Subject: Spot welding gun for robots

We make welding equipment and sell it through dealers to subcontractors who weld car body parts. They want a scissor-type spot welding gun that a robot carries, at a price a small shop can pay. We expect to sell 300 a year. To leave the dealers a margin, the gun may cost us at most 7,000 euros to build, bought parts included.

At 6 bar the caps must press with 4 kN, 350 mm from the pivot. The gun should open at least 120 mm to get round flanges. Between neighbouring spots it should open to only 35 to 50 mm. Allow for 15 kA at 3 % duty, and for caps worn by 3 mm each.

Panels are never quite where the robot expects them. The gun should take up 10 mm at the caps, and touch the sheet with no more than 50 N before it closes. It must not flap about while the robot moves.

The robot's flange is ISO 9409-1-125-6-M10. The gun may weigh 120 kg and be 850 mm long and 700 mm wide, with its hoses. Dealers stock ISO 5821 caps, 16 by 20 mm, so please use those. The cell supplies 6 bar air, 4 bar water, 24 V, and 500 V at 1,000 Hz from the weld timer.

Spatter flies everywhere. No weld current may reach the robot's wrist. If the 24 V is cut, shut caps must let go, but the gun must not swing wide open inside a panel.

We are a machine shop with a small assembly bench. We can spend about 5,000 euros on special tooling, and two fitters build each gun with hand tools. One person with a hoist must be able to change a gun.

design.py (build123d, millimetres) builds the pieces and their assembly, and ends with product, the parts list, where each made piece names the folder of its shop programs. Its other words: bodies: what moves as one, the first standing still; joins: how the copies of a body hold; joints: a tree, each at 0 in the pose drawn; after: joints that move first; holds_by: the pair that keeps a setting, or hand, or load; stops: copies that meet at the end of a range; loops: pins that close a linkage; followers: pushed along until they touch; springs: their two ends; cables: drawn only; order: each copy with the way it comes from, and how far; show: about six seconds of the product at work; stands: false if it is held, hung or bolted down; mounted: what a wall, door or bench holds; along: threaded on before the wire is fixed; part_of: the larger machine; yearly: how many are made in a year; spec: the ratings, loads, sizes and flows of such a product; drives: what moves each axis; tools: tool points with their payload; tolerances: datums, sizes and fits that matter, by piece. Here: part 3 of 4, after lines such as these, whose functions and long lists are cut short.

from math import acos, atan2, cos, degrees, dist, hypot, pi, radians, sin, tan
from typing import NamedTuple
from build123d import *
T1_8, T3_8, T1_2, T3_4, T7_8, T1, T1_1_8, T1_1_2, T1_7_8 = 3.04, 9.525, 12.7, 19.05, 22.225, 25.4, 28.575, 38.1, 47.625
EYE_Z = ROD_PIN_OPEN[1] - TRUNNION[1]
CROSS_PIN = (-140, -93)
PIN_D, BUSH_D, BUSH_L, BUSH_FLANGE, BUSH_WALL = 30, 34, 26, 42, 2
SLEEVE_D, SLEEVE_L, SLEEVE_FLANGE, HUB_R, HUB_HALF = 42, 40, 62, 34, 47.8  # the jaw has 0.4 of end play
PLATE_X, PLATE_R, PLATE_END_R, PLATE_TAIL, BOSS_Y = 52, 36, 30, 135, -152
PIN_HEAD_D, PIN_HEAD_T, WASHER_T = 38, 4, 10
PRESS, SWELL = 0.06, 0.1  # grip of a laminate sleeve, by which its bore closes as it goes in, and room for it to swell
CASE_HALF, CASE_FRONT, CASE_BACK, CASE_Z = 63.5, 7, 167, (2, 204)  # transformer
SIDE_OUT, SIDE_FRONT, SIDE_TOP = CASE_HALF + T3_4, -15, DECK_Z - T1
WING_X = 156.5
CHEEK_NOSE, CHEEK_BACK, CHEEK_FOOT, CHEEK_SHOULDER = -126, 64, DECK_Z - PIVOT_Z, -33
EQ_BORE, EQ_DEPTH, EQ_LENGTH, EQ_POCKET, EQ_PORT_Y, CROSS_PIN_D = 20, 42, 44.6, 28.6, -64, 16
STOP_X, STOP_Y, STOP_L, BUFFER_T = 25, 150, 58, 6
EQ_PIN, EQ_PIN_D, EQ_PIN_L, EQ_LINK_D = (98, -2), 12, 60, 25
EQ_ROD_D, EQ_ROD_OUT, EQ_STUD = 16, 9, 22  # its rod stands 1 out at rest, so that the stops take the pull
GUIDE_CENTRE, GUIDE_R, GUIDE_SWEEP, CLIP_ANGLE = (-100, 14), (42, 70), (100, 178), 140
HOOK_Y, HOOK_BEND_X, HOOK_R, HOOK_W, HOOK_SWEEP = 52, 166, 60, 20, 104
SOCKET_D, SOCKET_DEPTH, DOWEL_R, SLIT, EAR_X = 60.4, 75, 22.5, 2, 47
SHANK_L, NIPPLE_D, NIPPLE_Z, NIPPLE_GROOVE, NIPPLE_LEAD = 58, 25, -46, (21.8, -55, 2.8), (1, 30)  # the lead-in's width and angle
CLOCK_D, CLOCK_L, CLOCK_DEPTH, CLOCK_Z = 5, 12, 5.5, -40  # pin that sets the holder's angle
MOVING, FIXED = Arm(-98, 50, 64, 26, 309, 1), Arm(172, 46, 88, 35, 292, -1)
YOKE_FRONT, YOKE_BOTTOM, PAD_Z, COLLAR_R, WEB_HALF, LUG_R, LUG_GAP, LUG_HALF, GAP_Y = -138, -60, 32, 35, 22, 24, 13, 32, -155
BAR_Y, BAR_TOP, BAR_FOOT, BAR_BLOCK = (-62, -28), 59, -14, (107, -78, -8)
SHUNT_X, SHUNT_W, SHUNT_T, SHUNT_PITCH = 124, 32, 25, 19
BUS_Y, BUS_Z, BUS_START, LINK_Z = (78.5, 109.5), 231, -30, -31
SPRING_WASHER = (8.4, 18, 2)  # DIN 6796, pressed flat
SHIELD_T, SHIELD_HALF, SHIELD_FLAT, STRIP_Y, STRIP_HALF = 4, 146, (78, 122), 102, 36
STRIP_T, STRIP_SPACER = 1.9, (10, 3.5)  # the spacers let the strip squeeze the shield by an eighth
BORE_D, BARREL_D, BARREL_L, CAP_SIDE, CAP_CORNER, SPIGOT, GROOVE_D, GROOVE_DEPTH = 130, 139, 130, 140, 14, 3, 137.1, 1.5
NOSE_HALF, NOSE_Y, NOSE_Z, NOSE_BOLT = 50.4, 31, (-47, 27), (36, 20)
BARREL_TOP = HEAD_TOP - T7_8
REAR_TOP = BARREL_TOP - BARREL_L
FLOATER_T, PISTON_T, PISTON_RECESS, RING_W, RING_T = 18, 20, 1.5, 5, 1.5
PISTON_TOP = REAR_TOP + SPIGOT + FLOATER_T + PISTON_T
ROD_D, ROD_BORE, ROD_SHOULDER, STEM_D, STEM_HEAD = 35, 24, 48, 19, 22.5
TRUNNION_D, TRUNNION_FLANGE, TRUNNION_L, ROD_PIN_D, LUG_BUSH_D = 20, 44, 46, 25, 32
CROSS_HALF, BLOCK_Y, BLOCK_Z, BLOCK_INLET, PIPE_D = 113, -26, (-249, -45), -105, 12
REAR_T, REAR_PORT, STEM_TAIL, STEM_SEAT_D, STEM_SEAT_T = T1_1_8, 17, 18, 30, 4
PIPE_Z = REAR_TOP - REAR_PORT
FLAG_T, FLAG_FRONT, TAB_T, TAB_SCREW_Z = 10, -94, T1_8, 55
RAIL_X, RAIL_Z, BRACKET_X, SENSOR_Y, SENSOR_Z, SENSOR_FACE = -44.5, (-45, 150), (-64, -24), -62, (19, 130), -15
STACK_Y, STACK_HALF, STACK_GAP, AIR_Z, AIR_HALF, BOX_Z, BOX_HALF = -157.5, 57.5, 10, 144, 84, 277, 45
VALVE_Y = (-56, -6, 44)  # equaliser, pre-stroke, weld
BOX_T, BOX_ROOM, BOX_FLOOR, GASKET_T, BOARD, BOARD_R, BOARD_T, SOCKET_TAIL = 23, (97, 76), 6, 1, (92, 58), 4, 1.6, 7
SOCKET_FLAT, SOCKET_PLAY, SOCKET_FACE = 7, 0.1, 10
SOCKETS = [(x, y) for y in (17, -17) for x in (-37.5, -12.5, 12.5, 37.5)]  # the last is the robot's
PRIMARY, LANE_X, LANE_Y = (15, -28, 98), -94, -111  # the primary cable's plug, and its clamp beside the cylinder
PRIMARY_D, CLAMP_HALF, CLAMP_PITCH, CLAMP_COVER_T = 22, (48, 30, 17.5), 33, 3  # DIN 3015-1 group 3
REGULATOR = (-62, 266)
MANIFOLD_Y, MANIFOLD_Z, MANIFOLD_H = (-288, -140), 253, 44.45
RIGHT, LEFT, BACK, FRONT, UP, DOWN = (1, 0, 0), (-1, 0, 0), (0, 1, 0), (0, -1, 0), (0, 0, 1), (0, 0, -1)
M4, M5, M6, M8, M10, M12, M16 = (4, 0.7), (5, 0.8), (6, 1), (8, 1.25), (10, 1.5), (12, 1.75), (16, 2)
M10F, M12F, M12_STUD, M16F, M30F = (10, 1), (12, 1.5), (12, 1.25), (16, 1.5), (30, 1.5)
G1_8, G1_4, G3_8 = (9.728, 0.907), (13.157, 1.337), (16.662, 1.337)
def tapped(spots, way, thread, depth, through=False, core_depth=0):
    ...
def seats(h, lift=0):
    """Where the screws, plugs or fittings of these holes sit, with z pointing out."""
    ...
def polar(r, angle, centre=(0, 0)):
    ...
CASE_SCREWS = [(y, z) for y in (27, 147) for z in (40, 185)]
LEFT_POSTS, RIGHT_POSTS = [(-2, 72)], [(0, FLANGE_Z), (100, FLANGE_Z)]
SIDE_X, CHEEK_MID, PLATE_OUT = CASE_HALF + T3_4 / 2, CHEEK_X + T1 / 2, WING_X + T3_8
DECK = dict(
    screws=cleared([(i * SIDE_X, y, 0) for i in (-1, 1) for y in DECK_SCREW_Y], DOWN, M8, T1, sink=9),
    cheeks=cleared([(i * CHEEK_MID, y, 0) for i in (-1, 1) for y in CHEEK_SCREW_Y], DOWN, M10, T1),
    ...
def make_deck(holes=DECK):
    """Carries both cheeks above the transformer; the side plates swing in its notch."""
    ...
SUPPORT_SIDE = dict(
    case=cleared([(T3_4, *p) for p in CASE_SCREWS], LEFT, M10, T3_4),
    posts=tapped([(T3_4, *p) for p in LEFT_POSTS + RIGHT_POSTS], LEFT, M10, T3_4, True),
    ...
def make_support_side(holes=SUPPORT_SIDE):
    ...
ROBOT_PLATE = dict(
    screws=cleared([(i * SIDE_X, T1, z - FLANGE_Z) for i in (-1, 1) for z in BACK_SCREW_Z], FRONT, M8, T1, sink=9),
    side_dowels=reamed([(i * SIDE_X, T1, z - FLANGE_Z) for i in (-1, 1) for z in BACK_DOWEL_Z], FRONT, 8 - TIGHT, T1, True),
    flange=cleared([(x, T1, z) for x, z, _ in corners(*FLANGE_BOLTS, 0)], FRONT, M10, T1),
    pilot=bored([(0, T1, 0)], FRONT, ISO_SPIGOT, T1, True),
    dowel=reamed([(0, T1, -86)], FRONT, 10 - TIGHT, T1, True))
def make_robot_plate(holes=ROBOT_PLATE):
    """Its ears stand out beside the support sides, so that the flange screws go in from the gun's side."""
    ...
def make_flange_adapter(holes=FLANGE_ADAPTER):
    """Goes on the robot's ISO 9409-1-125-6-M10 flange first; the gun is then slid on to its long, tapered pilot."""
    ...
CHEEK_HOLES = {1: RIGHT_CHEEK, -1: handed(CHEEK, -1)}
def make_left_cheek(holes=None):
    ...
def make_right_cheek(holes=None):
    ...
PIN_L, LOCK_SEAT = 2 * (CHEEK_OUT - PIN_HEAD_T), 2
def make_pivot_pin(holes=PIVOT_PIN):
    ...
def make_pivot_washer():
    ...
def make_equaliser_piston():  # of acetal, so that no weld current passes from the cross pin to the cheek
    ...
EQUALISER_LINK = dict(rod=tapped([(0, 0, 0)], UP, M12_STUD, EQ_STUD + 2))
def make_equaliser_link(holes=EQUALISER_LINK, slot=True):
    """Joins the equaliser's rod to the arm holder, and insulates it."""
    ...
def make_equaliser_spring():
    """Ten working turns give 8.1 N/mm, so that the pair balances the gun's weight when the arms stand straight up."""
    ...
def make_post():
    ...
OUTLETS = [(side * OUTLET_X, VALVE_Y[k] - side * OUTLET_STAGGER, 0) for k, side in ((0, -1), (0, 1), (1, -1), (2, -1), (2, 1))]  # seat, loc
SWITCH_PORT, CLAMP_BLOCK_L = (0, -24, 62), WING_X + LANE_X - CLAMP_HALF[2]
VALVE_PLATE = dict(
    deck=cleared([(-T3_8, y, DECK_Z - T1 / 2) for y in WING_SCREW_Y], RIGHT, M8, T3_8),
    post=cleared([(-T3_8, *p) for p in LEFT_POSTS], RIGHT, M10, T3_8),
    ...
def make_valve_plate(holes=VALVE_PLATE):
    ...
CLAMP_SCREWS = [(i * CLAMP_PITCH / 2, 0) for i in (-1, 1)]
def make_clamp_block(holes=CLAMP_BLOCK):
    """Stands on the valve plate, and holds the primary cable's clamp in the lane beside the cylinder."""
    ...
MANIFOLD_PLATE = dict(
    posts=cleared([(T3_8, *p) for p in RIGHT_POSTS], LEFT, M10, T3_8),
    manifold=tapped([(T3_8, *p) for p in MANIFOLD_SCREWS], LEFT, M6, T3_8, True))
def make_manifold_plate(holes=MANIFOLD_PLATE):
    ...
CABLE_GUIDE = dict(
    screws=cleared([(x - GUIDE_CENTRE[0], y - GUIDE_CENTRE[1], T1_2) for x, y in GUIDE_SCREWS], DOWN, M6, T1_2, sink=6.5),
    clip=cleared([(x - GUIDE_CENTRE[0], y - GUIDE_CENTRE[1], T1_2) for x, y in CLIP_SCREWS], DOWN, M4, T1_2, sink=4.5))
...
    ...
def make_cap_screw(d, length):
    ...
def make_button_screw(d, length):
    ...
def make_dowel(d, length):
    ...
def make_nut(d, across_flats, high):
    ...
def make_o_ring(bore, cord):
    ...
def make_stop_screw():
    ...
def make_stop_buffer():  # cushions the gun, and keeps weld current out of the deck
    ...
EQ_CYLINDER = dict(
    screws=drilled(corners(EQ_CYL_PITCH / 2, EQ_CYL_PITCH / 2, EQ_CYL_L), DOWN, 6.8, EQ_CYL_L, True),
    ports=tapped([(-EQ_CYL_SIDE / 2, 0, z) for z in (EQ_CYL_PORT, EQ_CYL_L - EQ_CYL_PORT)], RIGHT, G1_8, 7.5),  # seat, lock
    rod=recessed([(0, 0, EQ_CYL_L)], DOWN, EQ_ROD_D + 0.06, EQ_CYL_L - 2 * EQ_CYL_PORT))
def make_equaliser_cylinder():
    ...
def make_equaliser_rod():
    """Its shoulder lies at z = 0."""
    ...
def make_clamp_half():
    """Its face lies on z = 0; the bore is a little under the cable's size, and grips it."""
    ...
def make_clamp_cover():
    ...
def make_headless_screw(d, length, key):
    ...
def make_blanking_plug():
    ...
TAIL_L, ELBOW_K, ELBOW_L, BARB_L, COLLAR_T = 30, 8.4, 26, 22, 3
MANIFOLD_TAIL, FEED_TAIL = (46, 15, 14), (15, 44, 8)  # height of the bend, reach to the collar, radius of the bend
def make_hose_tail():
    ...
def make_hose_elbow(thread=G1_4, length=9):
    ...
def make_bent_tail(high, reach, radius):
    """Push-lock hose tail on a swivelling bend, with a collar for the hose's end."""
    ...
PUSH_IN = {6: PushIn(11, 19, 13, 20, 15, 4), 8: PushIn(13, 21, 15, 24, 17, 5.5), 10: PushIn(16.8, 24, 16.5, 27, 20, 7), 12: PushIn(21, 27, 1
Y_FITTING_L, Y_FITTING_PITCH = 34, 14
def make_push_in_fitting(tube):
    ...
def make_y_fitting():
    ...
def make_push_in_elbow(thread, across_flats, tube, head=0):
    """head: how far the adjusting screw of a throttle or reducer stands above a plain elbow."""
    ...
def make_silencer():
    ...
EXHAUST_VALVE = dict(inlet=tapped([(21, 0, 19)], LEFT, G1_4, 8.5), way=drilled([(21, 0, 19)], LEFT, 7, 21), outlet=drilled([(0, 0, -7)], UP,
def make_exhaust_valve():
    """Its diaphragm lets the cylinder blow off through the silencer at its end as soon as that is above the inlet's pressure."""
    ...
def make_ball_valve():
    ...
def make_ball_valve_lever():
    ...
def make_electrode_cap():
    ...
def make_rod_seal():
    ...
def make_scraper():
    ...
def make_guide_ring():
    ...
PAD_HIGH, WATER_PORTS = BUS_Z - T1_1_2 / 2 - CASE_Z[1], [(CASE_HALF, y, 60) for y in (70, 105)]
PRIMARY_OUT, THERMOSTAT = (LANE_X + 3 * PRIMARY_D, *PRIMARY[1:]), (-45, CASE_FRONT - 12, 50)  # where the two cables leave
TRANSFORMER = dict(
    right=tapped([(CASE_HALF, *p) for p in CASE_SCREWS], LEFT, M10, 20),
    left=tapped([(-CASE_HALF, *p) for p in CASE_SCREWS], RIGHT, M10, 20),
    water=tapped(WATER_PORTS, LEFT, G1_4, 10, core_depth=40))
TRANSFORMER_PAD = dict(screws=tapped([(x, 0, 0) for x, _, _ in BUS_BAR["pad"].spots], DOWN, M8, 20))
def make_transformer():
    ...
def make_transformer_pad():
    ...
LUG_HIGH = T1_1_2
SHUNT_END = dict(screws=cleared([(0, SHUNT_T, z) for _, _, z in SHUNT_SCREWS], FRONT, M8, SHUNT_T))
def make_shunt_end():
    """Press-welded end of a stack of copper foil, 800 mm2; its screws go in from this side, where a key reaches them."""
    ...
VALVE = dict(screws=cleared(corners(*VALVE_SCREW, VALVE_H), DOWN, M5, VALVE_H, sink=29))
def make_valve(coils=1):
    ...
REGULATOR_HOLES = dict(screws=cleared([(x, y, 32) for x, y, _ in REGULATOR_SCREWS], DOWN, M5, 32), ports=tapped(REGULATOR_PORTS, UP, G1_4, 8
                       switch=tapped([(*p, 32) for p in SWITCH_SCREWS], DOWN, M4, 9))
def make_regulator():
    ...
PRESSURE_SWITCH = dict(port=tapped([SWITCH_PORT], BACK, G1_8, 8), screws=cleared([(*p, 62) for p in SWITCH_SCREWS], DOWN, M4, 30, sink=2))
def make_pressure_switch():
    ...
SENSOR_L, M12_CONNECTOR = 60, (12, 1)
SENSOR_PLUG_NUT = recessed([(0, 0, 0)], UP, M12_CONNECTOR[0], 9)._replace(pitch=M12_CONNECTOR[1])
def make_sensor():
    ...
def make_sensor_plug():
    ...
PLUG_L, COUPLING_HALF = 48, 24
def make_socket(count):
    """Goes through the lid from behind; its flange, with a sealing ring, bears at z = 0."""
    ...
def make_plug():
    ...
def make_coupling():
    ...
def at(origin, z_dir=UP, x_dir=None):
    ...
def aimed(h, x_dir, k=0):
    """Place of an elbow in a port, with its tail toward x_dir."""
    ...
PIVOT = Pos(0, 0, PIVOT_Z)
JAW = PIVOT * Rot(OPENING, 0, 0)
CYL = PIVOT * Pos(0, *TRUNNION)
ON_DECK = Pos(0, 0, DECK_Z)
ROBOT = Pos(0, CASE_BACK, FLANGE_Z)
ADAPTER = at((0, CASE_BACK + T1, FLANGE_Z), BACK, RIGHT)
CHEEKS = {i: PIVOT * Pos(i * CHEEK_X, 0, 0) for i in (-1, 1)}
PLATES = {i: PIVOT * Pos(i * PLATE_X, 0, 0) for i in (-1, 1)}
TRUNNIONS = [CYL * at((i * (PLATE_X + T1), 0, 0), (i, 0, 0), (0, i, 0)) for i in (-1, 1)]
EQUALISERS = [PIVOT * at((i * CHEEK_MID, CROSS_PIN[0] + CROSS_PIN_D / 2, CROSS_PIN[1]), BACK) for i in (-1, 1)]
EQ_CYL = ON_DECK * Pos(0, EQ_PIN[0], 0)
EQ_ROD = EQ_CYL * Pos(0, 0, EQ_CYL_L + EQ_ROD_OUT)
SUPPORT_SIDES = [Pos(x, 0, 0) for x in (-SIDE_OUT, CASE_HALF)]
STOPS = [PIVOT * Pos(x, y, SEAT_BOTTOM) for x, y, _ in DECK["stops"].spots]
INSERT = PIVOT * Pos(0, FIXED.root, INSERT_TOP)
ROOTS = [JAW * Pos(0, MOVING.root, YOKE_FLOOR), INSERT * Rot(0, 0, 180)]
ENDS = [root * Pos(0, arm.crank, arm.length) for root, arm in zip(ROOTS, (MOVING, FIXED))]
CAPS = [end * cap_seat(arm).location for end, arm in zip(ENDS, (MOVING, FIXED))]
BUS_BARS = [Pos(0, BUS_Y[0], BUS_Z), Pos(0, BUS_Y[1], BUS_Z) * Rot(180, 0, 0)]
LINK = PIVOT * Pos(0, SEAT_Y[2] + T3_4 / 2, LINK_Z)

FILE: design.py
SHUNT_ENDS = [Pos(SHUNT_X, BUS_Y[0] - T3_4 / 2, BUS_Z) * Rot(0, 0, 180), Pos(SHUNT_X, BUS_Y[1] + T3_4 / 2, BUS_Z),
              JAW * Pos(SHUNT_X, BAR_Y[1], sum(LUG_SCREW_Z) / 2), LINK * Pos(SHUNT_X, -T3_4 / 2, 0) * Rot(0, 0, 180)]
SHIELD = PIVOT * Pos(0, 0, FIXED.mouth)
HEAD = CYL * Pos(0, 0, BARREL_TOP) * Rot(0, 180, 0)
REAR = CYL * Pos(0, 0, REAR_TOP)
FLOATER, PISTON = REAR * Pos(0, 0, SPIGOT), REAR * Pos(0, 0, SPIGOT + FLOATER_T)
BLOCKS = [CYL * Pos(i * (CROSS_HALF + BLOCK_HALF), BLOCK_Y, 0) * Rot(0, 0, 90 - 90 * i) for i in (-1, 1)]
PIPES = [CYL * at((i * (CAP_SIDE / 2 + PIPE_HALF), BLOCK_Y, PIPE_Z), RIGHT) for i in (-1, 1)]
EYE, ON_ROD = CYL * Pos(0, 0, EYE_Z), CYL * Pos(0, 0, ROD_SHOULDER)
RAIL, BRACKET = CYL * Pos(RAIL_X, -NOSE_Y, 0), CYL * Pos(BRACKET_X[1], RAIL_FRONT, 0)
SENSORS = [CYL * at((SENSOR_FACE, SENSOR_Y, z), RIGHT, FRONT) for z in SENSOR_Z]
VALVE_SIDE, WATER_SIDE = Pos(-WING_X, 0, 0), Pos(WING_X, 0, 0)
AIR, BOX = [at((-PLATE_OUT - STACK_GAP, STACK_Y, z), LEFT, FRONT) for z in (AIR_Z, BOX_Z)]
VALVES = [AIR * Pos(0, y, T1_1_8) for y in VALVE_Y]
LID = BOX * Pos(0, 0, BOX_T + GASKET_T)
SOCKET_SEATS = [LID * Pos(x, y, 0) for x, y in SOCKETS]
CLAMP = at((-WING_X, LANE_Y, PRIMARY[2]), RIGHT, UP)
CLAMP_MIDDLE, CLAMP_TOP = [CLAMP * Pos(0, 0, CLAMP_BLOCK_L + k * CLAMP_HALF[2]) for k in (1, 2)]
PRESSURE = at((-PLATE_OUT, *REGULATOR), LEFT, FRONT)
WATER = Pos(PLATE_OUT, 0, MANIFOLD_Z)
GUIDE, HOOK = ON_DECK * Pos(*GUIDE_CENTRE), CHEEKS[1] * Pos(0, HOOK_Y, CHEEK_SHOULDER)
CLIP = GUIDE * Rot(0, 0, CLIP_ANGLE)
BALL_VALVE = WATER * aimed(MANIFOLD["mains"], (0.94, 0.34, 0))
COUPLINGS = [at((-76, -286, 138), (-0.2, -0.1, -1)), at((26, -292, 66), (0.2, -0.1, -1))]
SENSOR_PLUGS = [place * at((0, 0, -SENSOR_L), DOWN, way) for place, way in zip(SENSORS, ((0.34, -0.94, 0), (0.34, 0.94, 0)))]

FEED_PORT = JAW * aimed(CONDUCTOR_BAR["feed"], (0, -0.8, -0.6))
MANIFOLD_PORTS = [WATER * aimed(MANIFOLD["tails"], (*polar(1, angle), 0), k) for k, angle in enumerate((50, 60))]
HOSE_ELBOWS = [JAW * aimed(CONDUCTOR_BAR["outlet"], (0.6, 0, -0.8)), INSERT * aimed(WATER_INSERT["inlet"], RIGHT), WATER * aimed(MANIFOLD["elbow"], BACK), AIR * aimed(AIR_BLOCK["branch"], RIGHT)]
HOSE_TAILS = [*[INSERT * s for s in seats(WATER_INSERT["outlet"])], *seats(TRANSFORMER["water"]), *[WATER * s for s in seats(MANIFOLD["tails"])[2:] + seats(MANIFOLD["mains"])[1:]]]
SEAT_OUT, LOCK_OUT, PRE_STROKE_OUT, WELD_OUT, RETURN_OUT = [AIR * aimed(AIR_BLOCK["outlets"], RIGHT, k) for k in range(len(OUTLETS))]
REGULATOR_OUT, REGULATOR_IN = [PRESSURE * s for s in seats(REGULATOR_HOLES["ports"])]
EXHAUST = HEAD * aimed(CYLINDER_HEAD["port"], DOWN)
RETURN_ELBOW = EXHAUST * aimed(EXHAUST_VALVE["inlet"], FRONT)
THROTTLES = [BLOCKS[0] * aimed(PORT_BLOCK["inlet"], FRONT), BLOCKS[1] * aimed(PORT_BLOCK["inlet"], BACK)]
CHEEK_ELBOWS = [CHEEKS[i] * aimed(CHEEK_HOLES[i]["port"], (0, -cos(radians(a)), sin(radians(a)))) for i, a in ((-1, 10), (1, 50))]
SEAT_ELBOW, LOCK_ELBOW = [EQ_CYL * aimed(EQ_CYLINDER["ports"], (0, -cos(radians(a)), sin(radians(a))), k) for k, a in enumerate((15, 0))]
SENSING_ELBOWS = [REAR * aimed(REAR_CAP["sensing"], (0.87, 0, 0.5)), PRESSURE * aimed(PRESSURE_SWITCH["port"], DOWN)]
SUPPLY_ELBOW = AIR * aimed(AIR_BLOCK["inlet"], UP)
PAD_SEATS = [Pos(x, y, BUS_Z + z) for y in BUS_Y for x, _, z in BUS_BAR["pad"].spots]
JOINT_SEATS = [*PAD_SEATS, *[place * s for place in SHUNT_ENDS for s in seats(SHUNT_END["screws"])], *[LINK * s for s in seats(LINK_BAR["holder"])]]


def fitted(piece, *groups):
    """Copies of a screw or plug in the holes of (frame, holes) groups."""
    return [frame * seat * piece for frame, holes in groups for seat in seats(holes)]


def pinned(piece, length, *groups):
    """Dowels that stand half out of their holes."""
    return [frame * seat * piece for frame, holes in groups for seat in seats(holes, -length / 2)]


if __name__ == "__main__":
    screw = {size: make_cap_screw(*size) for size in [(4, 12), (4, 16), (4, 35), (5, 16), (5, 20), (5, 25), (5, 35), (5, 40), (5, 55), (6, 12), (6, 16), (6, 25), (6, 40), (6, 45), (6, 65), (6, 90),
                                                      (8, 16), (8, 20), (8, 25), (8, 30), (8, 35), (8, 45), (8, 55), (8, 100), (10, 35), (10, 45), (10, 100), (10, 160), (16, 35)]}
    support_side, post, bus_bar, arm_cap, port_block, air_pipe, trunnion_pin = make_support_side(), make_post(), make_bus_bar(), make_arm_cap(), make_port_block(), make_air_pipe(), make_trunnion_pin()
    pivot_sleeve, plate_sleeve, lug_bush, equaliser_piston, equaliser_spring = make_pivot_sleeve(), make_plate_sleeve(), make_lug_bush(), make_equaliser_piston(), make_equaliser_spring()
    pivot_bush = make_flanged_sleeve(PIN_D, BUSH_D + PRESS, BUSH_L - BUSH_WALL, BUSH_FLANGE, BUSH_WALL)
    trunnion_bush = make_flanged_sleeve(TRUNNION_D, TRUNNION_D + 3, 20, 30, 1.5)

    pad, valve, shunt_end, sensor, sensor_nut, socket, plug, coupling = make_transformer_pad(), make_valve(), make_shunt_end(), make_sensor(), make_nut(18, 24, 4), make_socket(4), make_plug(), make_coupling()
    hose_tail, manifold_tail, hose_elbow, tube_fitting, wide_fitting = make_hose_tail(), make_bent_tail(*MANIFOLD_TAIL), make_hose_elbow(), make_push_in_fitting(8), make_push_in_fitting(10)
    throttle, tube_elbow, sensing_elbow, silencer = make_push_in_elbow(G1_4, 17, 10, 10), make_push_in_elbow(G1_8, 13, 8), make_push_in_elbow(G1_8, 13, 6), make_silencer()
    small_plug, large_plug, electrode_cap, guide_ring, spacer = make_headless_screw(10, 8, 5), make_headless_screw(G1_4[0], 8, 7), make_electrode_cap(), make_guide_ring(), make_tube(6.4, 12, STACK_GAP)
    stop_screw, stop_buffer, stop_nut, socket_nut, pin_nut, clamp_half = make_stop_screw(), make_stop_buffer(), make_nut(10, 16, 8.4), make_nut(16, 19, 3), make_nut(8, 13, 4), make_clamp_half()
    dowel, short_dowel, spring_washer, washer = make_dowel(10, 30), make_dowel(8, 24), make_tube(*SPRING_WASHER), make_tube(8.4, 16, 1.6)
    ON_WASHER, EYE_SCREWS = Pos(0, 0, SPRING_WASHER[2]), [EYE * at((0, 0, 0), way) for way in (UP, FRONT)]
    ring = {size: make_o_ring(*size) for size in [(9, 2), (9.5, 1.5), (16.5, 2), (18.5, 2.5), (22, 2), (26, 3), (121, 5), (133, 2)]}
    SIDES = (-1, 1)

    assembly = Compound(children=[
        make_transformer(),  # Transformer-1
        *[Pos(0, y, CASE_Z[1] + PAD_HIGH) * pad for y in BUS_Y],  # Transformer pad
        *[place * support_side for place in SUPPORT_SIDES],  # Support side
        *[at((i * SIDE_OUT, *p), (i, 0, 0)) * screw[10, 35] for i in SIDES for p in CASE_SCREWS],  # Case screw
        ROBOT * make_robot_plate(),  # Robot plate-1
        *pinned(short_dowel, 24, *[(place, SUPPORT_SIDE[name]) for place in SUPPORT_SIDES for name in ("dowel_slot", "back_dowel")]),  # Robot plate dowel
        *fitted(screw[8, 35], (ROBOT, ROBOT_PLATE["screws"])),  # Robot plate screw
        ADAPTER * make_flange_adapter(),  # Flange adapter-1
        *pinned(dowel, 30, (ROBOT, ROBOT_PLATE["dowel"])),  # Flange dowel
        *[ROBOT * at((x, 0, z), FRONT) * screw[10, 45] for x, _, z in ROBOT_PLATE["flange"].spots],  # Flange screw
        *[place * bus_bar for place in BUS_BARS],  # Bus bar
        *[place * shunt_end for place in SHUNT_ENDS],  # Shunt end
        *[seat * spring_washer for seat in JOINT_SEATS],  # Spring washer
        *[seat * ON_WASHER * screw[8, 55] for seat in JOINT_SEATS[:4]],  # Pad screw
        *[seat * ON_WASHER * screw[8, 45] for seat in JOINT_SEATS[4:12]],  # Shunt screw
        *[seat * ON_WASHER * screw[8, 35] for seat in JOINT_SEATS[12:]],  # Link screw
        ON_DECK * make_deck(),  # Deck-1
        *pinned(short_dowel, 24, *[(place, SUPPORT_SIDE["deck_dowel"]) for place in SUPPORT_SIDES]),  # Deck dowel
        *fitted(screw[8, 35], (ON_DECK, DECK["screws"])),  # Deck screw
        *fitted(washer, (ON_DECK, DECK["earth"])),  # Earth washer
        *fitted(Pos(0, 0, 1.6) * screw[8, 16], (ON_DECK, DECK["earth"])),  # Earth screw
        *pinned(short_dowel, 24, (ON_DECK, DECK["dowels"])),  # Cheek dowel
        CHEEKS[-1] * make_left_cheek(),  # Left cheek-1
        CHEEKS[1] * make_right_cheek(),  # Right cheek-1
        *[at((x, y, SIDE_TOP), DOWN) * screw[10, 45] for x, y, _ in DECK["cheeks"].spots],  # Cheek screw
        *[place * equaliser_piston for place in EQUALISERS],  # Equaliser piston
        *[place * Pos(0, 0, 12.3) * ring[16.5, 2] for place in EQUALISERS],  # Equaliser seal
        *[place * Pos(0, 0, EQ_LENGTH - EQ_POCKET) * equaliser_spring for place in EQUALISERS],  # Equaliser spring
        EQ_CYL * make_equaliser_cylinder(),  # Equaliser cylinder-1
        *fitted(screw[6, 65], (EQ_CYL, EQ_CYLINDER["screws"])),  # Equaliser screw
        EQ_ROD * make_equaliser_rod(),  # Equaliser rod-1
        EQ_ROD * make_equaliser_link(),  # Equaliser link-1
        PIVOT * at((-EQ_PIN_L / 2, *EQ_PIN), RIGHT) * make_dowel(EQ_PIN_D, EQ_PIN_L),  # Equaliser pin-1
        SEAT_ELBOW * make_push_in_elbow(G1_8, 13, 8, 20),  # Equaliser reducer-1
        *[place * stop_screw for place in STOPS],  # Stop screw
        *[place * stop_buffer for place in STOPS],  # Stop buffer
        *fitted(stop_nut, (ON_DECK, DECK["stops"])),  # Stop nut
        PIVOT * at((PIN_L / 2, 0, 0), LEFT, UP) * make_pivot_pin(),  # Pivot pin-1
        PIVOT * Pos(CHEEK_MID, 0, PIN_D / 2 - LOCK_SEAT + 20) * make_headless_screw(8, 20, 4),  # Pivot lock screw-1
        PIVOT * at((-PIN_L / 2, 0, 0), LEFT) * make_pivot_washer(),  # Pivot washer-1
        PIVOT * at((-PIN_L / 2 - WASHER_T, 0, 0), LEFT) * screw[16, 35],  # Pivot screw-1
        GUIDE * make_cable_guide(),  # Cable guide-1
        *fitted(screw[6, 16], (GUIDE, CABLE_GUIDE["screws"])),  # Guide screw
        CLIP * make_cable_clip(),  # Cable clip-1
        *fitted(screw[4, 16], (GUIDE, CABLE_GUIDE["clip"])),  # Clip screw
        HOOK * make_hose_hook(),  # Hose hook-1
        *fitted(screw[5, 25], (HOOK, HOSE_HOOK["screws"])),  # Hook screw
        *[at((i * SIDE_OUT, *p), (i, 0, 0)) * post for i, posts in zip(SIDES, (LEFT_POSTS, RIGHT_POSTS)) for p in posts],  # Post
        VALVE_SIDE * make_valve_plate(),  # Valve plate-1
        WATER_SIDE * make_manifold_plate(),  # Manifold plate-1
        *fitted(screw[10, 100], (VALVE_SIDE, VALVE_PLATE["post"]), (WATER_SIDE, MANIFOLD_PLATE["posts"])),  # Post screw
        *fitted(screw[8, 25], (VALVE_SIDE, VALVE_PLATE["deck"])),  # Wing screw
        CLAMP * make_clamp_block(),  # Clamp block-1
        *[CLAMP_MIDDLE * Rot(angle, 0, 0) * clamp_half for angle in (180, 0)],  # Cable clamp
        CLAMP_TOP * make_clamp_cover(),  # Clamp cover-1
        *[CLAMP_TOP * Pos(*p, CLAMP_COVER_T) * screw[6, 90] for p in CLAMP_SCREWS],  # Cable clamp screw
        *fitted(spacer, (VALVE_SIDE, VALVE_PLATE["stack"])),  # Spacer
        AIR * make_air_block(),  # Air block-1
        *fitted(screw[6, 40], (AIR, AIR_BLOCK["screws"])),  # Air block screw
        *fitted(silencer, (AIR, AIR_BLOCK["front_exhausts"]), (AIR, AIR_BLOCK["rear_exhausts"])),  # Silencer
        *[place * valve for place in VALVES[::2]],  # Valve
        VALVES[1] * make_valve(coils=2),  # Memory valve-1
        *fitted(screw[5, 55], *[(place, VALVE["screws"]) for place in VALVES]),  # Valve screw
        PRESSURE * make_regulator(),  # Regulator-1
        PRESSURE * make_pressure_switch(),  # Pressure switch-1
        *fitted(screw[4, 35], (PRESSURE, PRESSURE_SWITCH["screws"])),  # Switch screw
        *fitted(screw[5, 40], (PRESSURE, REGULATOR_HOLES["screws"])),  # Regulator screw
        BOX * make_junction_box(),  # Junction box-1
        *fitted(screw[6, 25], (BOX, JUNCTION_BOX["screws"])),  # Box screw
        *fitted(make_blanking_plug(), (BOX, JUNCTION_BOX["spare"])),  # Blanking plug
        BOX * Pos(0, 0, BOX_T) * make_box_gasket(),  # Box gasket-1
        LID * make_box_lid(),  # Box lid-1
        *fitted(screw[4, 12], (LID, BOX_LID["screws"])),  # Lid screw
        LID * Pos(0, 0, -SOCKET_TAIL - BOARD_T) * make_board(),  # Board-1
        *[seat * socket for seat in SOCKET_SEATS[:-1]],  # Socket
        SOCKET_SEATS[-1] * make_socket(SOCKET_PINS[-1]),  # Robot socket-1
        *[seat * Pos(0, 0, T1_8) * socket_nut for seat in SOCKET_SEATS],  # Socket nut
        *[seat * Pos(0, 0, SOCKET_FACE) * plug for seat in SOCKET_SEATS[:-1]],  # Plug
        WATER * make_water_manifold(),  # Water manifold-1
        *fitted(screw[6, 45], (WATER, MANIFOLD["screws"])),  # Manifold screw
        BALL_VALVE * make_ball_valve(),  # Ball valve-1
        BALL_VALVE * make_ball_valve_lever(),  # Ball valve lever-1
        *[place * hose_tail for place in HOSE_TAILS],  # Hose tail
        *[place * manifold_tail for place in MANIFOLD_PORTS],  # Manifold tail
        FEED_PORT * make_bent_tail(*FEED_TAIL),  # Feed tail-1
        *[place * hose_elbow for place in HOSE_ELBOWS],  # Hose elbow
        *[place * tube_fitting for place in (SEAT_OUT, RETURN_OUT)],  # Tube fitting
        *[place * wide_fitting for place in (PRE_STROKE_OUT, WELD_OUT, REGULATOR_IN, REGULATOR_OUT)],  # Wide tube fitting
        LOCK_OUT * make_y_fitting(),  # Y fitting-1
        SUPPLY_ELBOW * make_push_in_elbow(G3_8, 20, 12),  # Supply elbow-1
        EXHAUST * make_exhaust_valve(),  # Exhaust valve-1
        RETURN_ELBOW * make_push_in_elbow(G1_4, 17, 8, 20),  # Return reducer-1
        *[place * throttle for place in THROTTLES],  # Throttle elbow
        *[place * sensing_elbow for place in SENSING_ELBOWS],  # Sensing elbow
        *[place * tube_elbow for place in (CHEEK_ELBOWS[0], LOCK_ELBOW)],  # Cheek tube elbow
        CHEEK_ELBOWS[1] * make_hose_elbow(G1_8, 6.5),  # Cheek hose elbow-1
        *fitted(large_plug, (JAW, CONDUCTOR_BAR["back"]), *[(place, PORT_BLOCK["gallery"]) for place in BLOCKS], (WATER, MANIFOLD["galleries"])),  # Gallery plug
        *fitted(small_plug, (JAW, YOKE["feed"]), (JAW, YOKE["back"]), (AIR, AIR_BLOCK["lower_gallery"]), (AIR, AIR_BLOCK["upper_gallery"])),  # Passage plug
        PLATES[-1] * make_left_side_plate(),  # Left side plate-1
        PLATES[1] * make_right_side_plate(),  # Right side plate-1
        *[PIVOT * at((i * (PLATE_X + T1 - BUSH_WALL), 0, 0), (i, 0, 0)) * plate_sleeve for i in SIDES],  # Plate sleeve
        *[PIVOT * at((i * (PLATE_X + T1), 0, 0), (i, 0, 0)) * pivot_bush for i in SIDES],  # Plate bush
        PIVOT * at((0, *CROSS_PIN), RIGHT) * make_cross_pin(),  # Cross pin-1
        PIVOT * make_arm_holder(),  # Arm holder-1
        INSERT * make_water_insert(),  # Water insert-1
        INSERT * Pos(0, DOWEL_R, 8 - 40) * make_dowel(8, 40),  # Insert dowel-1
        *pinned(dowel, 30, (PIVOT, ARM_HOLDER["left_dowels"]), (PIVOT, ARM_HOLDER["right_dowels"])),  # Holder dowel
        *fitted(screw[10, 45], *[(PLATES[i], SIDE_PLATE_HOLES[i]["screws"]) for i in SIDES]),  # Holder screw
        LINK * make_link_bar(),  # Link bar-1
        SHIELD * make_shield(),  # Shield-1
        *[SHIELD * Pos(*p) * make_tube(6.4, *STRIP_SPACER) for p in SHIELD_SCREWS],  # Shield spacer
        SHIELD * Pos(0, STRIP_Y, STRIP_SPACER[1]) * make_shield_strip(),  # Shield strip-1
        *[SHIELD * Pos(*p, STRIP_SPACER[1] + STRIP_T) * make_button_screw(6, 16) for p in SHIELD_SCREWS],  # Shield screw
        *[place * trunnion_pin for place in TRUNNIONS],  # Trunnion pin
        *fitted(screw[5, 16], *[(place, TRUNNION_PIN["screws"]) for place in TRUNNIONS]),  # Trunnion screw
        JAW * make_yoke(),  # Yoke-1
        *[PIVOT * at((i * HUB_HALF, 0, 0), (i, 0, 0)) * pivot_sleeve for i in SIDES],  # Pivot sleeve
        *[PIVOT * at((i * (HUB_HALF + BUSH_WALL), 0, 0), (i, 0, 0)) * pivot_bush for i in SIDES],  # Yoke bush
        *[EYE * at((i * LUG_GAP, 0, 0), (-i, 0, 0)) * lug_bush for i in SIDES],  # Lug bush
        JAW * make_conductor_bar(),  # Conductor bar-1
        *[JAW * seat * ring[9, 2] for seat in seats(YOKE["bar_seals"], -0.75)],  # Bar seal
        *fitted(screw[8, 30], (JAW, CONDUCTOR_BAR["screws"])),  # Bar screw
        ROOTS[0] * make_moving_arm(),  # Moving arm-1
        ROOTS[1] * make_fixed_arm(),  # Fixed arm-1
        ROOTS[0] * make_arm_tube(MOVING),  # Moving arm tube-1
        ROOTS[1] * make_arm_tube(FIXED),  # Fixed arm tube-1
        *[root * Pos(0, 0, -1.15) * ring[26, 3] for root in ROOTS],  # Arm seal
        ROOTS[0] * Pos(0, -DOWEL_R, -8) * make_dowel(8, 16),  # Arm dowel-1
        *fitted(screw[8, 35], (JAW, YOKE["clamp"]), (PIVOT, ARM_HOLDER["clamp"])),  # Clamp screw
        ENDS[0] * make_moving_holder(),  # Moving holder-1
        ENDS[1] * make_fixed_holder(),  # Fixed holder-1
        *[end * Pos(0, 0, NIPPLE_GROOVE[1] + NIPPLE_GROOVE[2] / 2) * ring[22, 2] for end in ENDS],  # Holder seal
        *fitted(Pos(0, 0, -CLOCK_DEPTH) * make_dowel(CLOCK_D, CLOCK_L), *[(end, holder_holes(arm)["pin"]) for end, arm in zip(ENDS, (MOVING, FIXED))]),  # Holder pin
        *[end * arm_cap for end in ENDS],  # Arm cap
        *fitted(screw[6, 25], *[(root, arm_holes(arm)["screws"]) for root, arm in zip(ROOTS, (MOVING, FIXED))]),  # Arm cap screw
        *[place * electrode_cap for place in CAPS],  # Electrode cap
        CYL * make_cylinder_nose(),  # Cylinder nose-1
        *[CYL * at((i * NOSE_HALF, 0, 0), (i, 0, 0)) * trunnion_bush for i in SIDES],  # Trunnion bush
        CYL * Pos(0, 0, NOSE_Z[1] - 35) * make_tube(ROD_D, ROD_D + 4, 30),  # Rod bush-1
        CYL * Pos(0, 0, NOSE_Z[1] - 5) * make_scraper(),  # Scraper-1
        CYL * Pos(0, 0, NOSE_Z[0]) * make_cross_plate(),  # Cross plate-1
        *pinned(make_dowel(6, 30), 30, (CYL * Pos(0, 0, NOSE_Z[0] - T1_2 / 2), CROSS_PLATE["dowels"])),  # Nose dowel
        HEAD * make_cylinder_head(),  # Cylinder head-1
        HEAD * Pos(0, 0, -T7_8) * make_rod_seal(),  # Rod seal-1
        *fitted(screw[8, 100], (CYL, NOSE["screws"])),  # Nose screw
        REAR * make_barrel(),  # Barrel-1
        REAR * make_rear_cap(),  # Rear cap-1
        *[cap * Pos(0, 0, -0.75) * ring[133, 2] for cap in (REAR, HEAD)],  # Barrel seal
        *fitted(screw[10, 160], (REAR, REAR_CAP["ties"])),  # Tie bolt
        FLOATER * make_stem_seat(),  # Stem seat-1
        FLOATER * make_stem(),  # Stem-1
        FLOATER * make_floating_piston(),  # Floating piston-1
        FLOATER * Pos(0, 0, STEM_SEAL_Z + STEM_SEAL_W / 2) * ring[18.5, 2.5],  # Stem seal-1
        PISTON * make_piston(),  # Piston-1
        *[place * Pos(0, 0, SEAL_Z + SEAL_W / 2) * ring[121, 5] for place in (FLOATER, PISTON)],  # Piston seal
        *[place * Pos(0, 0, RING_Z + 0.05) * guide_ring for place in (FLOATER, PISTON)],  # Guide ring
        CYL * Pos(0, 0, PISTON_TOP) * make_rod(),  # Rod-1
        ON_ROD * make_sensor_flag(),  # Sensor flag-1
        CYL * Pos(-T1 / 2, FLAG_FRONT - TAB_T, TAB_Z[0]) * make_flag_tab(),  # Flag tab-1
        CYL * at((0, FLAG_FRONT - TAB_T, TAB_SCREW_Z), FRONT) * screw[6, 12],  # Tab screw-1
        EYE * make_rod_eye(),  # Rod eye-1
        EYE * at((0, 0, 0), RIGHT) * make_rod_pin(),  # Rod pin-1
        *[place * Pos(0, 0, ROD_PIN_NECK / 2 + 20) * screw[8, 20] for place in EYE_SCREWS],  # Rod pin screw
        *fitted(pin_nut, (EYE, ROD_EYE["top"]), (EYE, ROD_EYE["front"])),  # Rod pin nut
        *[place * port_block for place in BLOCKS],  # Port block
        *fitted(screw[5, 35], *[(place, PORT_BLOCK["screws"]) for place in BLOCKS]),  # Port block screw
        *[place * air_pipe for place in PIPES],  # Air pipe
        *[place * Pos(0, 0, i * (PIPE_HALF + PIPE_SEAL + 0.9)) * ring[9.5, 1.5] for place in PIPES for i in SIDES],  # Pipe seal
        RAIL * make_sensor_rail(),  # Sensor rail-1
        *fitted(screw[5, 20], (RAIL, SENSOR_RAIL["screws"])),  # Rail screw
        BRACKET * make_sensor_bracket(),  # Sensor bracket-1
        *fitted(make_button_screw(5, 12), (BRACKET, SENSOR_BRACKET["screws"])),  # Bracket screw
        *[place * sensor for place in SENSORS],  # Sensor
        *[place * Pos(0, 0, BRACKET_X[1] - SENSOR_FACE - z) * sensor_nut for z in (T1_8 + 4, 0) for place in SENSORS],  # Sensor nut

        *[place * make_sensor_plug() for place in SENSOR_PLUGS],  # Sensor plug
        *[place * coupling for place in COUPLINGS],  # Lead coupling
    ])

# ---------------------------------------------------------------- product
AL, STEEL, ALLOY, COPPER, BRASS, BRONZE, LAMINATE = "aluminium 6061-T6", "mild steel S235", "alloy steel 42CrMo4", "copper", "brass C360", "phosphor bronze", "phenolic laminate"
HARD_COPPER = "copper CuCr1Zr"  # cold-worked and aged
BLACKENED, OLD_COPPER, OLD_BRASS = "blackened steel", "#8a5236 copper", "#8d7a48 brass"


def female(*holes):
    return [{"male": False, "d": h.d, "pitch": h.pitch, "from": list(spot), "to": list(Vector(spot) + Vector(h.way) * h.depth)} for h in holes for spot in h.spots]


def male(thread, z0, z1):
    return [{"male": True, "d": thread[0], "pitch": thread[1], "from": [0, 0, z0], "to": [0, 0, z1]}]


def made(material, finish, *names, **more):
    return {name: {"folder": name.lower().replace(" ", "_"), "material": material, "finish": finish, **more} for name in names}


def bought(what, *names, **more):
    return {name: {"bought": what, **more} for name in names}


def screws(size, *names):
    return bought(f"ISO4762 {size}", *names, finish=BLACKENED)


def every(name, last, first=1):
    return [f"{name}-{n}" for n in range(first, last + 1)]


def one(*names):
    return [f"{name}-1" for name in names]


TRANSFORMER_UNIT = "MFDC welding transformer 1000 Hz 500 V 90 kVA 17 kA, water cooled, with rectifier and thermostat, case earthed, secondary earthed through a 1 kilohm fault-trip resistor"
VALVE_UNIT = "5/2 solenoid valve ISO 5599-1 size 1, 10 bar, coil 24 V 2.5 W"
MEMORY_VALVE_UNIT = "5/2 double solenoid valve with detent, ISO 5599-1 size 1, 10 bar, two coils 24 V 2.5 W on one plug"
EQUALISER_UNIT = "compact air cylinder 50 x 5, ISO 21287, double acting, 10 bar, rod with outside thread M12x1.25"
STOP_UNIT = "adjustable stop bolt M10 x 58 with polyurethane buffer"
CLAMP_UNIT = "cable clamp DIN 3015-1 group 3 for 22 mm, two polypropylene halves and a cover plate"
BALL_VALVE_UNIT = "mini ball valve G1/4 male-female, brass, 16 bar"
NBR = dict(material="rubber NBR", finish="black rubber")

# Cap screws are of class 12.9 and go in with medium thread locker; those in the weld current's joints are drawn to 12 kN on their spring washers.
# The tie bolts are drawn crosswise to only 8 kN (14 N m), as the barrel stands on a narrow land outside its seals.
# Plugs and fittings go in with thread sealant. The hoses are push-lock hoses, which need no clips.
PIECES = {
    **made(AL, "aluminium", "Robot plate", "Flange adapter", "Left side plate", "Right side plate", "Post", "Cross plate",
           "Cylinder head", "Floating piston", "Box lid", "Clamp block"),
    **made(AL, "#8b857c aluminium", "Support side", "Left cheek", "Right cheek", "Valve plate", "Manifold plate", "Port block", "Air block", "Junction box", "Barrel", "Cable clip"),
    **made(AL, "#8b857c tin", "Arm holder"),
    **made(AL, "#202124 aluminium", "Cable guide", "Hose hook", "Cylinder nose"),
    **made(AL, "#8b857c aluminium", "Deck", threads=female(DECK["stops"])),
    **made(AL, "aluminium", "Rear cap", threads=female(REAR_CAP["stem"])),
    **made(AL, "aluminium", "Piston", threads=female(tapped([(0, 0, PISTON_T)], DOWN, M30F, ROD_TAIL))),
    **made(ALLOY, "steel", "Pivot pin", "Cross pin", "Trunnion pin", "Rod pin"),
    **made(ALLOY, "chrome", "Stem", threads=male(M16F, -STEM_SEAT_T, -STEM_TAIL)),
    **made(ALLOY, BLACKENED, "Stem seat"),
    **made(ALLOY, "chrome", "Rod", threads=male(M30F, -3, -ROD_TAIL) + male(M16F, ROD_L + 6, ROD_L + ROD_STUD)),
    **made(STEEL, BLACKENED, "Rod eye", threads=female(ROD_EYE["rod"])),
    **made(STEEL, BLACKENED, "Pivot washer", "Sensor flag", "Sensor rail", "Sensor bracket", "Flag tab", "Shield strip"),
    **made("stainless steel 304", "steel", "Equaliser spring"),
    **made(BRONZE, "#5c4d3e bronze", "Yoke"),
    **made("acetal (POM)", "white plastic", "Equaliser piston"),
    **made(HARD_COPPER, OLD_COPPER, "Moving arm", "Fixed arm", "Arm cap"),
    **made(COPPER, "#8b857c tin", "Bus bar", "Link bar"),
    **made(COPPER, "#7a5c4c copper", "Conductor bar"),
    **made(HARD_COPPER, "copper", "Moving holder", "Fixed holder"),
    **made(BRASS, OLD_BRASS, "Water manifold", "Water insert", "Air pipe"),
    **made(LAMINATE, "#6b4423 plastic", "Pivot sleeve", "Plate sleeve", "Lug bush"),
    **made(LAMINATE, "#6b4423 plastic", "Equaliser link", threads=female(EQUALISER_LINK["rod"])),
    **made("leather", "#b08a6e leather", "Shield"),
    **made("rubber NBR", "black rubber", "Box gasket"),
    **made("FR4", "#1d6b35 plastic", "Board"),
    **bought(TRANSFORMER_UNIT, "Transformer", material="aluminium", finish="#2b2d30 paint", grams=20500, threads=female(*TRANSFORMER.values())),
    **bought(TRANSFORMER_UNIT, "Transformer pad", material="copper", finish="copper", grams=370, threads=female(*TRANSFORMER_PAD.values())),
    **bought("press-welded, silver-plated end of a laminated copper shunt 32 x 25", "Shunt end", material="copper", finish=OLD_COPPER, grams=243),
    **bought("electrode cap ISO 5821 F1-16-20, CuCrZr", "Electrode cap", material="copper", finish="copper", grams=24),
    **bought(VALVE_UNIT, "Valve", material="aluminium", finish="#b9b6ae paint", grams=490),
    **bought(MEMORY_VALVE_UNIT, "Memory valve", material="aluminium", finish="#b9b6ae paint", grams=600),
    **bought("air pressure regulator G1/4 10 bar with reverse-flow check valve", "Regulator", material="aluminium", finish="#b9b6ae paint", grams=300,
             threads=female(REGULATOR_HOLES["ports"], REGULATOR_HOLES["switch"])),
    **bought("pressure switch G1/8, 1 to 10 bar, 24 V", "Pressure switch", material="aluminium", finish="#6f6c62 paint", grams=160, threads=female(PRESSURE_SWITCH["port"])),
    **bought(EQUALISER_UNIT, "Equaliser cylinder", material="aluminium", finish="aluminium", grams=470, threads=female(EQ_CYLINDER["ports"])),
    **bought(EQUALISER_UNIT, "Equaliser rod", material="steel", finish="steel", grams=90, threads=male(M12_STUD, 0, EQ_STUD)),
    **bought("quick exhaust valve G1/4 with silencer, 10 bar", "Exhaust valve", material="aluminium", finish="aluminium", grams=60, threads=male(G1_4, 0, -7) + female(EXHAUST_VALVE["inlet"])),
    **bought("flat sintered silencer G1/8, brass", "Silencer", material="brass", finish=OLD_BRASS, grams=5, threads=male(G1_8, 0, -6)),
    **bought(CLAMP_UNIT, "Cable clamp", material="PP", finish="black plastic", grams=14),
    **bought(CLAMP_UNIT, "Clamp cover", material="steel", finish="zinc steel", grams=32),
    **bought("PTFE tube 8 x 6, cut to length", "Moving arm tube", "Fixed arm tube", material="PTFE", finish="white plastic", grams=16, flexible=True),
    **bought(BALL_VALVE_UNIT, "Ball valve", material="brass", finish=OLD_BRASS, grams=95, threads=male(G1_4, 0, -8)),
    **bought(BALL_VALVE_UNIT, "Ball valve lever", material="PA66", finish="black plastic", grams=10),
    **bought("inductive proximity sensor M18x1 x 60, 24 V PNP, weld-field immune", "Sensor", material="brass", finish="nickel", grams=60, threads=male((18, 1), -1, 6 - SENSOR_L) + male(M12_CONNECTOR, -SENSOR_L, -SENSOR_L - 8)),
    **bought("sensor nut M18x1, brass", "Sensor nut", material="brass", finish="nickel", grams=7, threads=female(tapped([(0, 0, 0)], UP, (18, 1), 4))),
    **bought("M12 angled sensor plug, 4 poles, with lead", "Sensor plug", material="PUR", finish="#4f5140 plastic", grams=20, threads=female(SENSOR_PLUG_NUT)),
    **bought("M12 panel socket, A-coded, 4 poles, 4 A, rear mounting M16x1.5 with flat, board pins", "Socket", material="brass", finish="nickel", grams=14, threads=male(M16F, 0, SOCKET_FACE)),
    **bought("M12 panel socket, A-coded, 12 poles, 1.5 A, rear mounting M16x1.5 with flat, board pins", "Robot socket", material="brass", finish="nickel", grams=14, threads=male(M16F, 0, SOCKET_FACE)),
    **bought("lock nut M16x1.5, nickel-plated brass", "Socket nut", material="brass", finish="nickel", grams=3, threads=female(tapped([(0, 0, 0)], UP, M16F, 3))),
    **bought("M12 straight plug, 4 poles, with lead", "Plug", material="PUR", finish="#4f5140 plastic", grams=18),
    **bought("M12 in-line cable coupling, 4 poles, with spatter boot", "Lead coupling", material="PUR", finish="#7d8148 plastic", grams=30),
    **bought("blanking plug M12x1.5, nickel-plated brass", "Blanking plug", material="brass", finish="nickel", grams=9, threads=male(M12F, 0, -7)),
    **bought("hose barb fitting G1/4, hose 10 mm, straight, brass", "Hose tail", material="brass", finish=OLD_BRASS, grams=24, threads=male(G1_4, 0, -8)),
    **bought("push-lock hose tail G1/4 x 10, 90 degree bend with swivel nut, brass", "Manifold tail", material="brass", finish=OLD_BRASS, grams=75, threads=male(G1_4, 0, -8)),
    **bought("push-lock hose tail G1/4 x 10, long 90 degree bend, brass", "Feed tail", material="brass", finish=OLD_BRASS, grams=55, threads=male(G1_4, 0, -8)),
    **bought("brass hose elbow R1/4 x 10, square body", "Hose elbow", material="brass", finish=OLD_BRASS, grams=34, threads=male(G1_4, 0, -9)),
    **bought("brass hose elbow R1/8 x 10, square body", "Cheek hose elbow", material="brass", finish=OLD_BRASS, grams=30, threads=male(G1_8, 0, -6.5)),
    **bought("push-in pneumatic fitting G1/4, 8 mm tube, straight, 10 bar", "Tube fitting", material="brass", finish="nickel", grams=18, threads=male(G1_4, 0, -7)),
    **bought("push-in pneumatic fitting G1/4, 10 mm tube, straight, 10 bar", "Wide tube fitting", material="brass", finish="nickel", grams=22, threads=male(G1_4, 0, -7)),
    **bought("push-in pneumatic Y fitting G1/4, two 8 mm tubes, swivel, 10 bar", "Y fitting", material="brass", finish="nickel", grams=30, threads=male(G1_4, 0, -7)),
    **bought("push-in pneumatic elbow G3/8, 12 mm tube, swivel, 10 bar", "Supply elbow", material="brass", finish="nickel", grams=48, threads=male(G3_8, 0, -6.5)),
    **bought("pressure-reducing elbow G1/4, 8 mm tube, 1 to 8 bar, with check valve for free exhaust", "Return reducer", material="brass", finish="nickel", grams=55, threads=male(G1_4, 0, -6.5)),
    **bought("pressure-reducing elbow G1/8, 8 mm tube, 0.5 to 8 bar, with check valve for free exhaust", "Equaliser reducer", material="brass", finish="nickel", grams=40, threads=male(G1_8, 0, -6.5)),
    **bought("push-in pneumatic elbow G1/8, 8 mm tube, swivel, 10 bar", "Cheek tube elbow", material="brass", finish="nickel", grams=20, threads=male(G1_8, 0, -6.5)),
    **bought("push-in pneumatic elbow G1/8, 6 mm tube, swivel, 10 bar", "Sensing elbow", material="brass", finish="nickel", grams=14, threads=male(G1_8, 0, -6.5)),
    **bought("one-way flow control elbow G1/4, 10 mm tube, meter-in, swivel, 10 bar", "Throttle elbow", material="brass", finish="nickel", grams=52, threads=male(G1_4, 0, -6.5)),
    **bought("taper screw plug DIN906 R1/4, brass, hexagon socket 7", "Gallery plug", material="brass", finish=OLD_BRASS, grams=7, threads=male(G1_4, 0, -8)),
    **bought("taper screw plug DIN906 M10x1, brass, hexagon socket 5", "Passage plug", material="brass", finish=OLD_BRASS, grams=4, threads=male(M10F, 0, -8)),
    **bought("flanged composite bush 30 x 34 x 26, flange 42", "Plate bush", "Yoke bush", material="bronze", finish="bronze", grams=48),
    **bought("flanged composite bush 20 x 23 x 21.5, flange 30", "Trunnion bush", material="bronze", finish="bronze", grams=20),
    **bought("wrapped composite bush 35 x 39 x 30", "Rod bush", material="bronze", finish="bronze", grams=54),
    **bought("rod seal 35 x 45 x 7, polyurethane u-cup", "Rod seal", material="polyurethane rubber", finish="#2a5db0 rubber", grams=4),
    **bought("rod scraper 35 x 45 x 5/7, NBR", "Scraper", grams=4, **NBR),
    **bought("piston guide strip 5 x 1.5 for a 130 bore, PTFE bronze", "Guide ring", material="PTFE", finish="#7a5c3a plastic", grams=8, flexible=True),
    **bought(STOP_UNIT, "Stop screw", material="steel", finish=BLACKENED, grams=45, threads=male(M10, -12, -12 - STOP_L)),
    **bought(STOP_UNIT, "Stop buffer", material="polyurethane rubber", finish="black rubber", grams=1),
    **bought("conical spring washer DIN 6796 M8, spring steel", "Spring washer", material="spring steel", finish=BLACKENED, grams=3),
    **bought("round spacer 6.4 x 12 x 10, aluminium", "Spacer", material="aluminium", finish="aluminium", grams=2),
    **bought("round spacer 6.4 x 10 x 3.5, aluminium", "Shield spacer", material="aluminium", finish="aluminium", grams=0.4),
    **bought("ISO4032 M10", "Stop nut"), **bought("ISO4035 M8", "Rod pin nut"), **bought("ISO4026 M8x20", "Pivot lock screw"), **bought("ISO7089 M8", "Earth washer"),
    **bought("ISO2338 5x12", "Holder pin"), **bought("ISO2338 6x30", "Nose dowel"), **bought("ISO2338 8x16", "Arm dowel"),
    **bought("ISO2338 8x24", "Cheek dowel", "Deck dowel", "Robot plate dowel"), **bought("ISO2338 8x40", "Insert dowel"),
    **bought("hardened dowel pin 12 m6 x 60, steel, ISO 8734", "Equaliser pin", material="steel", finish="steel", grams=53),
    **bought("hardened dowel pin 10 m6 x 30, steel, ISO 8734", "Flange dowel", "Holder dowel", material="steel", finish="steel", grams=18),
    **bought("ISO7380 M5x12", "Bracket screw"), **bought("ISO7380 M6x16", "Shield screw"),
    **screws("M4x12", "Lid screw"), **screws("M4x16", "Clip screw"), **screws("M4x35", "Switch screw"),
    **screws("M5x16", "Trunnion screw"), **screws("M5x20", "Rail screw"), **screws("M5x25", "Hook screw"), **screws("M5x35", "Port block screw"),
    **screws("M5x40", "Regulator screw"), **screws("M5x55", "Valve screw"),
    **screws("M6x12", "Tab screw"), **screws("M6x16", "Guide screw"), **screws("M6x25", "Box screw", "Arm cap screw"), **screws("M6x40", "Air block screw"), **screws("M6x45", "Manifold screw"),
    **screws("M6x65", "Equaliser screw"), **screws("M6x90", "Cable clamp screw"),
    **screws("M8x16", "Earth screw"), **screws("M8x20", "Rod pin screw"), **screws("M8x25", "Wing screw"), **screws("M8x30", "Bar screw"),
    **screws("M8x35", "Robot plate screw", "Deck screw", "Link screw", "Clamp screw"), **screws("M8x45", "Shunt screw"), **screws("M8x55", "Pad screw"), **screws("M8x100", "Nose screw"),
    **screws("M10x35", "Case screw"), **screws("M10x45", "Flange screw", "Cheek screw", "Holder screw"), **screws("M10x100", "Post screw"), **screws("M10x160", "Tie bolt"),
    **screws("M16x35", "Pivot screw"),
    **{name: {"bought": f"ORING {size}", **NBR} for name, size in {"Bar seal": "9x2", "Pipe seal": "9.5x1.5", "Stem seal": "18.5x2.5", "Equaliser seal": "16.5x2", "Holder seal": "22x2",
                                                                   "Arm seal": "26x3", "Piston seal": "121x5", "Barrel seal": "133x2"}.items()}}

BODIES = {
    "support": one("Transformer"),
    "fixed half": [*one("Left side plate", "Right side plate", "Cross pin", "Arm holder", "Equaliser pin", "Water insert", "Insert dowel", "Link bar", "Shield", "Shield strip",
                        "Fixed arm", "Fixed arm tube", "Fixed holder", "Hose tail"),
                   *every("Plate sleeve", 2), *every("Plate bush", 2), *every("Holder dowel", 4), *every("Holder screw", 8), *every("Link screw", 2), *every("Shunt screw", 8, 7), *every("Spring washer", 14, 11),
                   *every("Shield screw", 2), *every("Shield spacer", 2), *every("Trunnion pin", 2), *every("Trunnion screw", 6), *every("Clamp screw", 4, 3), *every("Arm cap screw", 4, 3),
                   "Arm seal-2", "Holder seal-2", "Holder pin-2", "Arm cap-2", "Electrode cap-2", "Hose elbow-2", "Shunt end-4"],
    "moving half": [*one("Yoke", "Conductor bar", "Moving arm", "Moving arm tube", "Arm seal", "Arm dowel", "Moving holder", "Holder seal", "Holder pin", "Arm cap", "Electrode cap",
                         "Gallery plug", "Feed tail", "Hose elbow"),
                    *every("Pivot sleeve", 2), *every("Yoke bush", 2), *every("Lug bush", 2), *every("Bar seal", 2), *every("Bar screw", 3), *every("Shunt screw", 6, 5), *every("Spring washer", 10, 9),
                    *every("Clamp screw", 2), *every("Arm cap screw", 2), *every("Passage plug", 2), "Shunt end-3"],
    "cylinder": [*one("Cylinder nose", "Rod bush", "Scraper", "Cross plate", "Cylinder head", "Rod seal", "Barrel", "Rear cap", "Stem seat", "Stem", "Sensor rail", "Sensor bracket",
                      "Exhaust valve", "Return reducer", "Sensing elbow"),
                 *every("Trunnion bush", 2), *every("Nose dowel", 2), *every("Nose screw", 4), *every("Barrel seal", 2), *every("Tie bolt", 4), *every("Port block", 2), *every("Port block screw", 4),
                 *every("Air pipe", 2), *every("Pipe seal", 4), *every("Rail screw", 2), *every("Bracket screw", 4), *every("Sensor", 2), *every("Sensor plug", 2), *every("Sensor nut", 4),
                 *every("Throttle elbow", 2), *every("Gallery plug", 3, 2)],
    "rod": [*one("Rod", "Piston", "Sensor flag", "Flag tab", "Tab screw", "Rod eye", "Rod pin"), *every("Rod pin screw", 2), *every("Rod pin nut", 2), "Piston seal-2", "Guide ring-2"],
    "equaliser rod": one("Equaliser rod", "Equaliser link"),
    "floating piston": one("Floating piston", "Stem seal", "Piston seal", "Guide ring"),
    "left equaliser": one("Equaliser piston", "Equaliser seal"),
    "right equaliser": ["Equaliser piston-2", "Equaliser seal-2"],
    "water lever": one("Ball valve lever")}


def spot(place, *point):
    return list((place * Pos(*point)).position)


def way_of(place, way):
    return list(Vector(spot(place, *way)) - place.position)


def port(body, place, point, way):
    """Where a hose or lead leaves a fitting, and which way."""
    return body, spot(place, *point), way_of(place, way)


def line(d, finish, first, *rest):
    """A hose or lead from one port to another, through points (body, x, y, z); a fifth entry sets its way there."""
    *middle, (last_body, last, last_way) = rest
    points = [Vector(first[1]), *[Vector(*p[1:4]) for p in middle], Vector(last)]
    ways = [((b - a).normalized() + (c - b).normalized()).normalized() for a, b, c in zip(points, points[1:], points[2:])]
    return {"d": d, "finish": finish, "through": [list(first), *[[p[0], list(p[1:4]), list(p[4] if p[4:] else way)] for p, way in zip(middle, ways)], [last_body, last, list(-Vector(last_way))]]}


def cable_tie(centre, along, wide, high):
    """A nylon tie round the leads that run along through centre."""
    across = Vector(along).cross(Vector(UP))
    ring = Plane(centre, x_dir=across, z_dir=along) * Edge.make_ellipse(wide, high)
    return {"d": 2.5, "finish": "white plastic", "through": [[S, list(ring @ (k / 6)), list(ring % (k / 6))] for k in range(7)]}


def barb(body, n):
    return port(body, HOSE_TAILS[n - 1], (0, 0, 7), UP)


def bent_barb(body, place):
    return port(body, place, (8, 0, ELBOW_K), RIGHT)


def collar(body, place, tail):
    return port(body, place, (tail[1] + COLLAR_T, 0, tail[0]), RIGHT)


def push_in(place, tube):
    return port(S, place, (0, 0, PUSH_IN[tube].straight), UP)


def y_mouth(side):
    return port(S, LOCK_OUT, (0, side * Y_FITTING_PITCH / 2, Y_FITTING_L), UP)


def bent_push_in(body, place, tube):
    return port(body, place, (PUSH_IN[tube].reach, 0, PUSH_IN[tube].axis), RIGHT)


def in_elbow(place, tube):
    return spot(place, PUSH_IN[tube].reach - 2, 0, PUSH_IN[tube].axis)


def plug_end(n):
    return port(S, SOCKET_SEATS[n - 1], (0, 0, SOCKET_FACE + PLUG_L), UP)


def coupling_end(n, side):
    return port(S, COUPLINGS[n - 1], (0, 0, side * COUPLING_HALF), (0, 0, side))


def shunt_end_of(body, n):
    return port(body, SHUNT_ENDS[n - 1], (0, SHUNT_T / 2, -LUG_HIGH / 2), DOWN)


S, F, M, C = "support", "fixed half", "moving half", "cylinder"
SLEEVED, RED, GREY, BLACK, BLUE, ORANGE = "#5a4636 fabric", "#a8372f rubber", "#4c4c4a rubber", "black rubber", "#2b4a6b plastic", "#d9793f rubber"

# Electrics.
# Weld rail: 500 V 1000 Hz from the weld timer's inverter, which holds the fuses and the earth-leakage trip: 310 A in a weld, 55 A over time (3 % duty), by the
#   3 x 16 mm2 primary cable, which the clamp beside the cylinder holds. Its third core earths the transformer's case, to which the frame is bolted;
#   the two screws on the deck take the dress pack's bonding straps.
#   The rectified 9 V, 17 kA go by bus bar, shunt, conductor bar, yoke, arm and holder to the moving cap, and back by arm holder, link bar, shunt and bus bar.
#   Neither half touches the frame with metal: laminate sleeves, bushes and link, acetal pistons and the stops' buffers lie between, and the secondary is
#   earthed only through the trip's resistor. So no weld current reaches the pivot, the equaliser or the robot's wrist.
# Control rail: 24 V 1 A from the robot, on the 12-pole socket, with a resetting fuse on the board. Seven more poles: four coil outputs and three inputs.
#   Socket 1 pressure switch, whose tube taps the weld chamber behind the throttle (weld force reached), and socket 4 transformer thermostat, in series, release the weld current.
#   Sockets 2 and 3: the sensors for "pre-stroke or further" and "open".
#   Sockets 5, 6 and 7: the coils (0.1 A each) of the weld valve, the pre-stroke's memory valve (two) and the equaliser valve.
#   The robot's stop cuts the 24 V: the memory valve keeps the pre-stroke where it is, the equaliser locks, and shut caps let go, as far as the working gap.
# The robot's dress pack brings the air (12 mm) to the supply elbow, the water to the ball valve and away from the tail beside it, and the control cable.
CABLES = [
    line(PRIMARY_D, BLACK, (S, list(PRIMARY_OUT), list(LEFT)), (S, -75, -47, 98), *[(S, LANE_X, LANE_Y + i * CLAMP_HALF[1] / 2, PRIMARY[2], FRONT) for i in (1, -1)],
         (S, -93, -190, 92), (S, -92, -252, 76), (S, -102, -316, 50), (S, -145, -352, 20), (S, [-235, -376, 11], [1, 0.15, 0])),
    line(SHUNT_T, SLEEVED, shunt_end_of(S, 1), (S, SHUNT_X, 45, 184), (S, SHUNT_X, 17, 172), (S, SHUNT_X, -11, 185), (S, SHUNT_X, -23, 222), (S, SHUNT_X, -2, 320), shunt_end_of(M, 3)),
    line(SHUNT_T, SLEEVED, shunt_end_of(S, 2), (S, SHUNT_X, 143, 185), (S, SHUNT_X, 170, 174), (S, SHUNT_X, 197, 186), (S, SHUNT_X, 211, 222), shunt_end_of(F, 4)),
    # water; the moving arm's two hoses hang in loops, which give 60 mm where the shutting jaw takes 40
    line(17, RED, collar(M, FEED_PORT, FEED_TAIL), (M, 161, -98, 358), (S, 176, -114, 305), (S, 185, -123, 245), (S, 182, -118, 143), (S, 180, -140, 104), (S, 178, -179, 90), (S, 177, -219, 103), (S, 176, -239, 133), barb(S, 6)),
    line(15, "#8d8770 rubber", bent_barb(M, HOSE_ELBOWS[0]), (M, 144, -83, 366), (S, 177, -84, 314), (S, 202, -106, 245), (S, 204, -114, 145), (S, 202, -134, 105), (S, 199, -171, 89), (S, 196, -211, 105), (S, 195, -231, 145), barb(S, 7)),
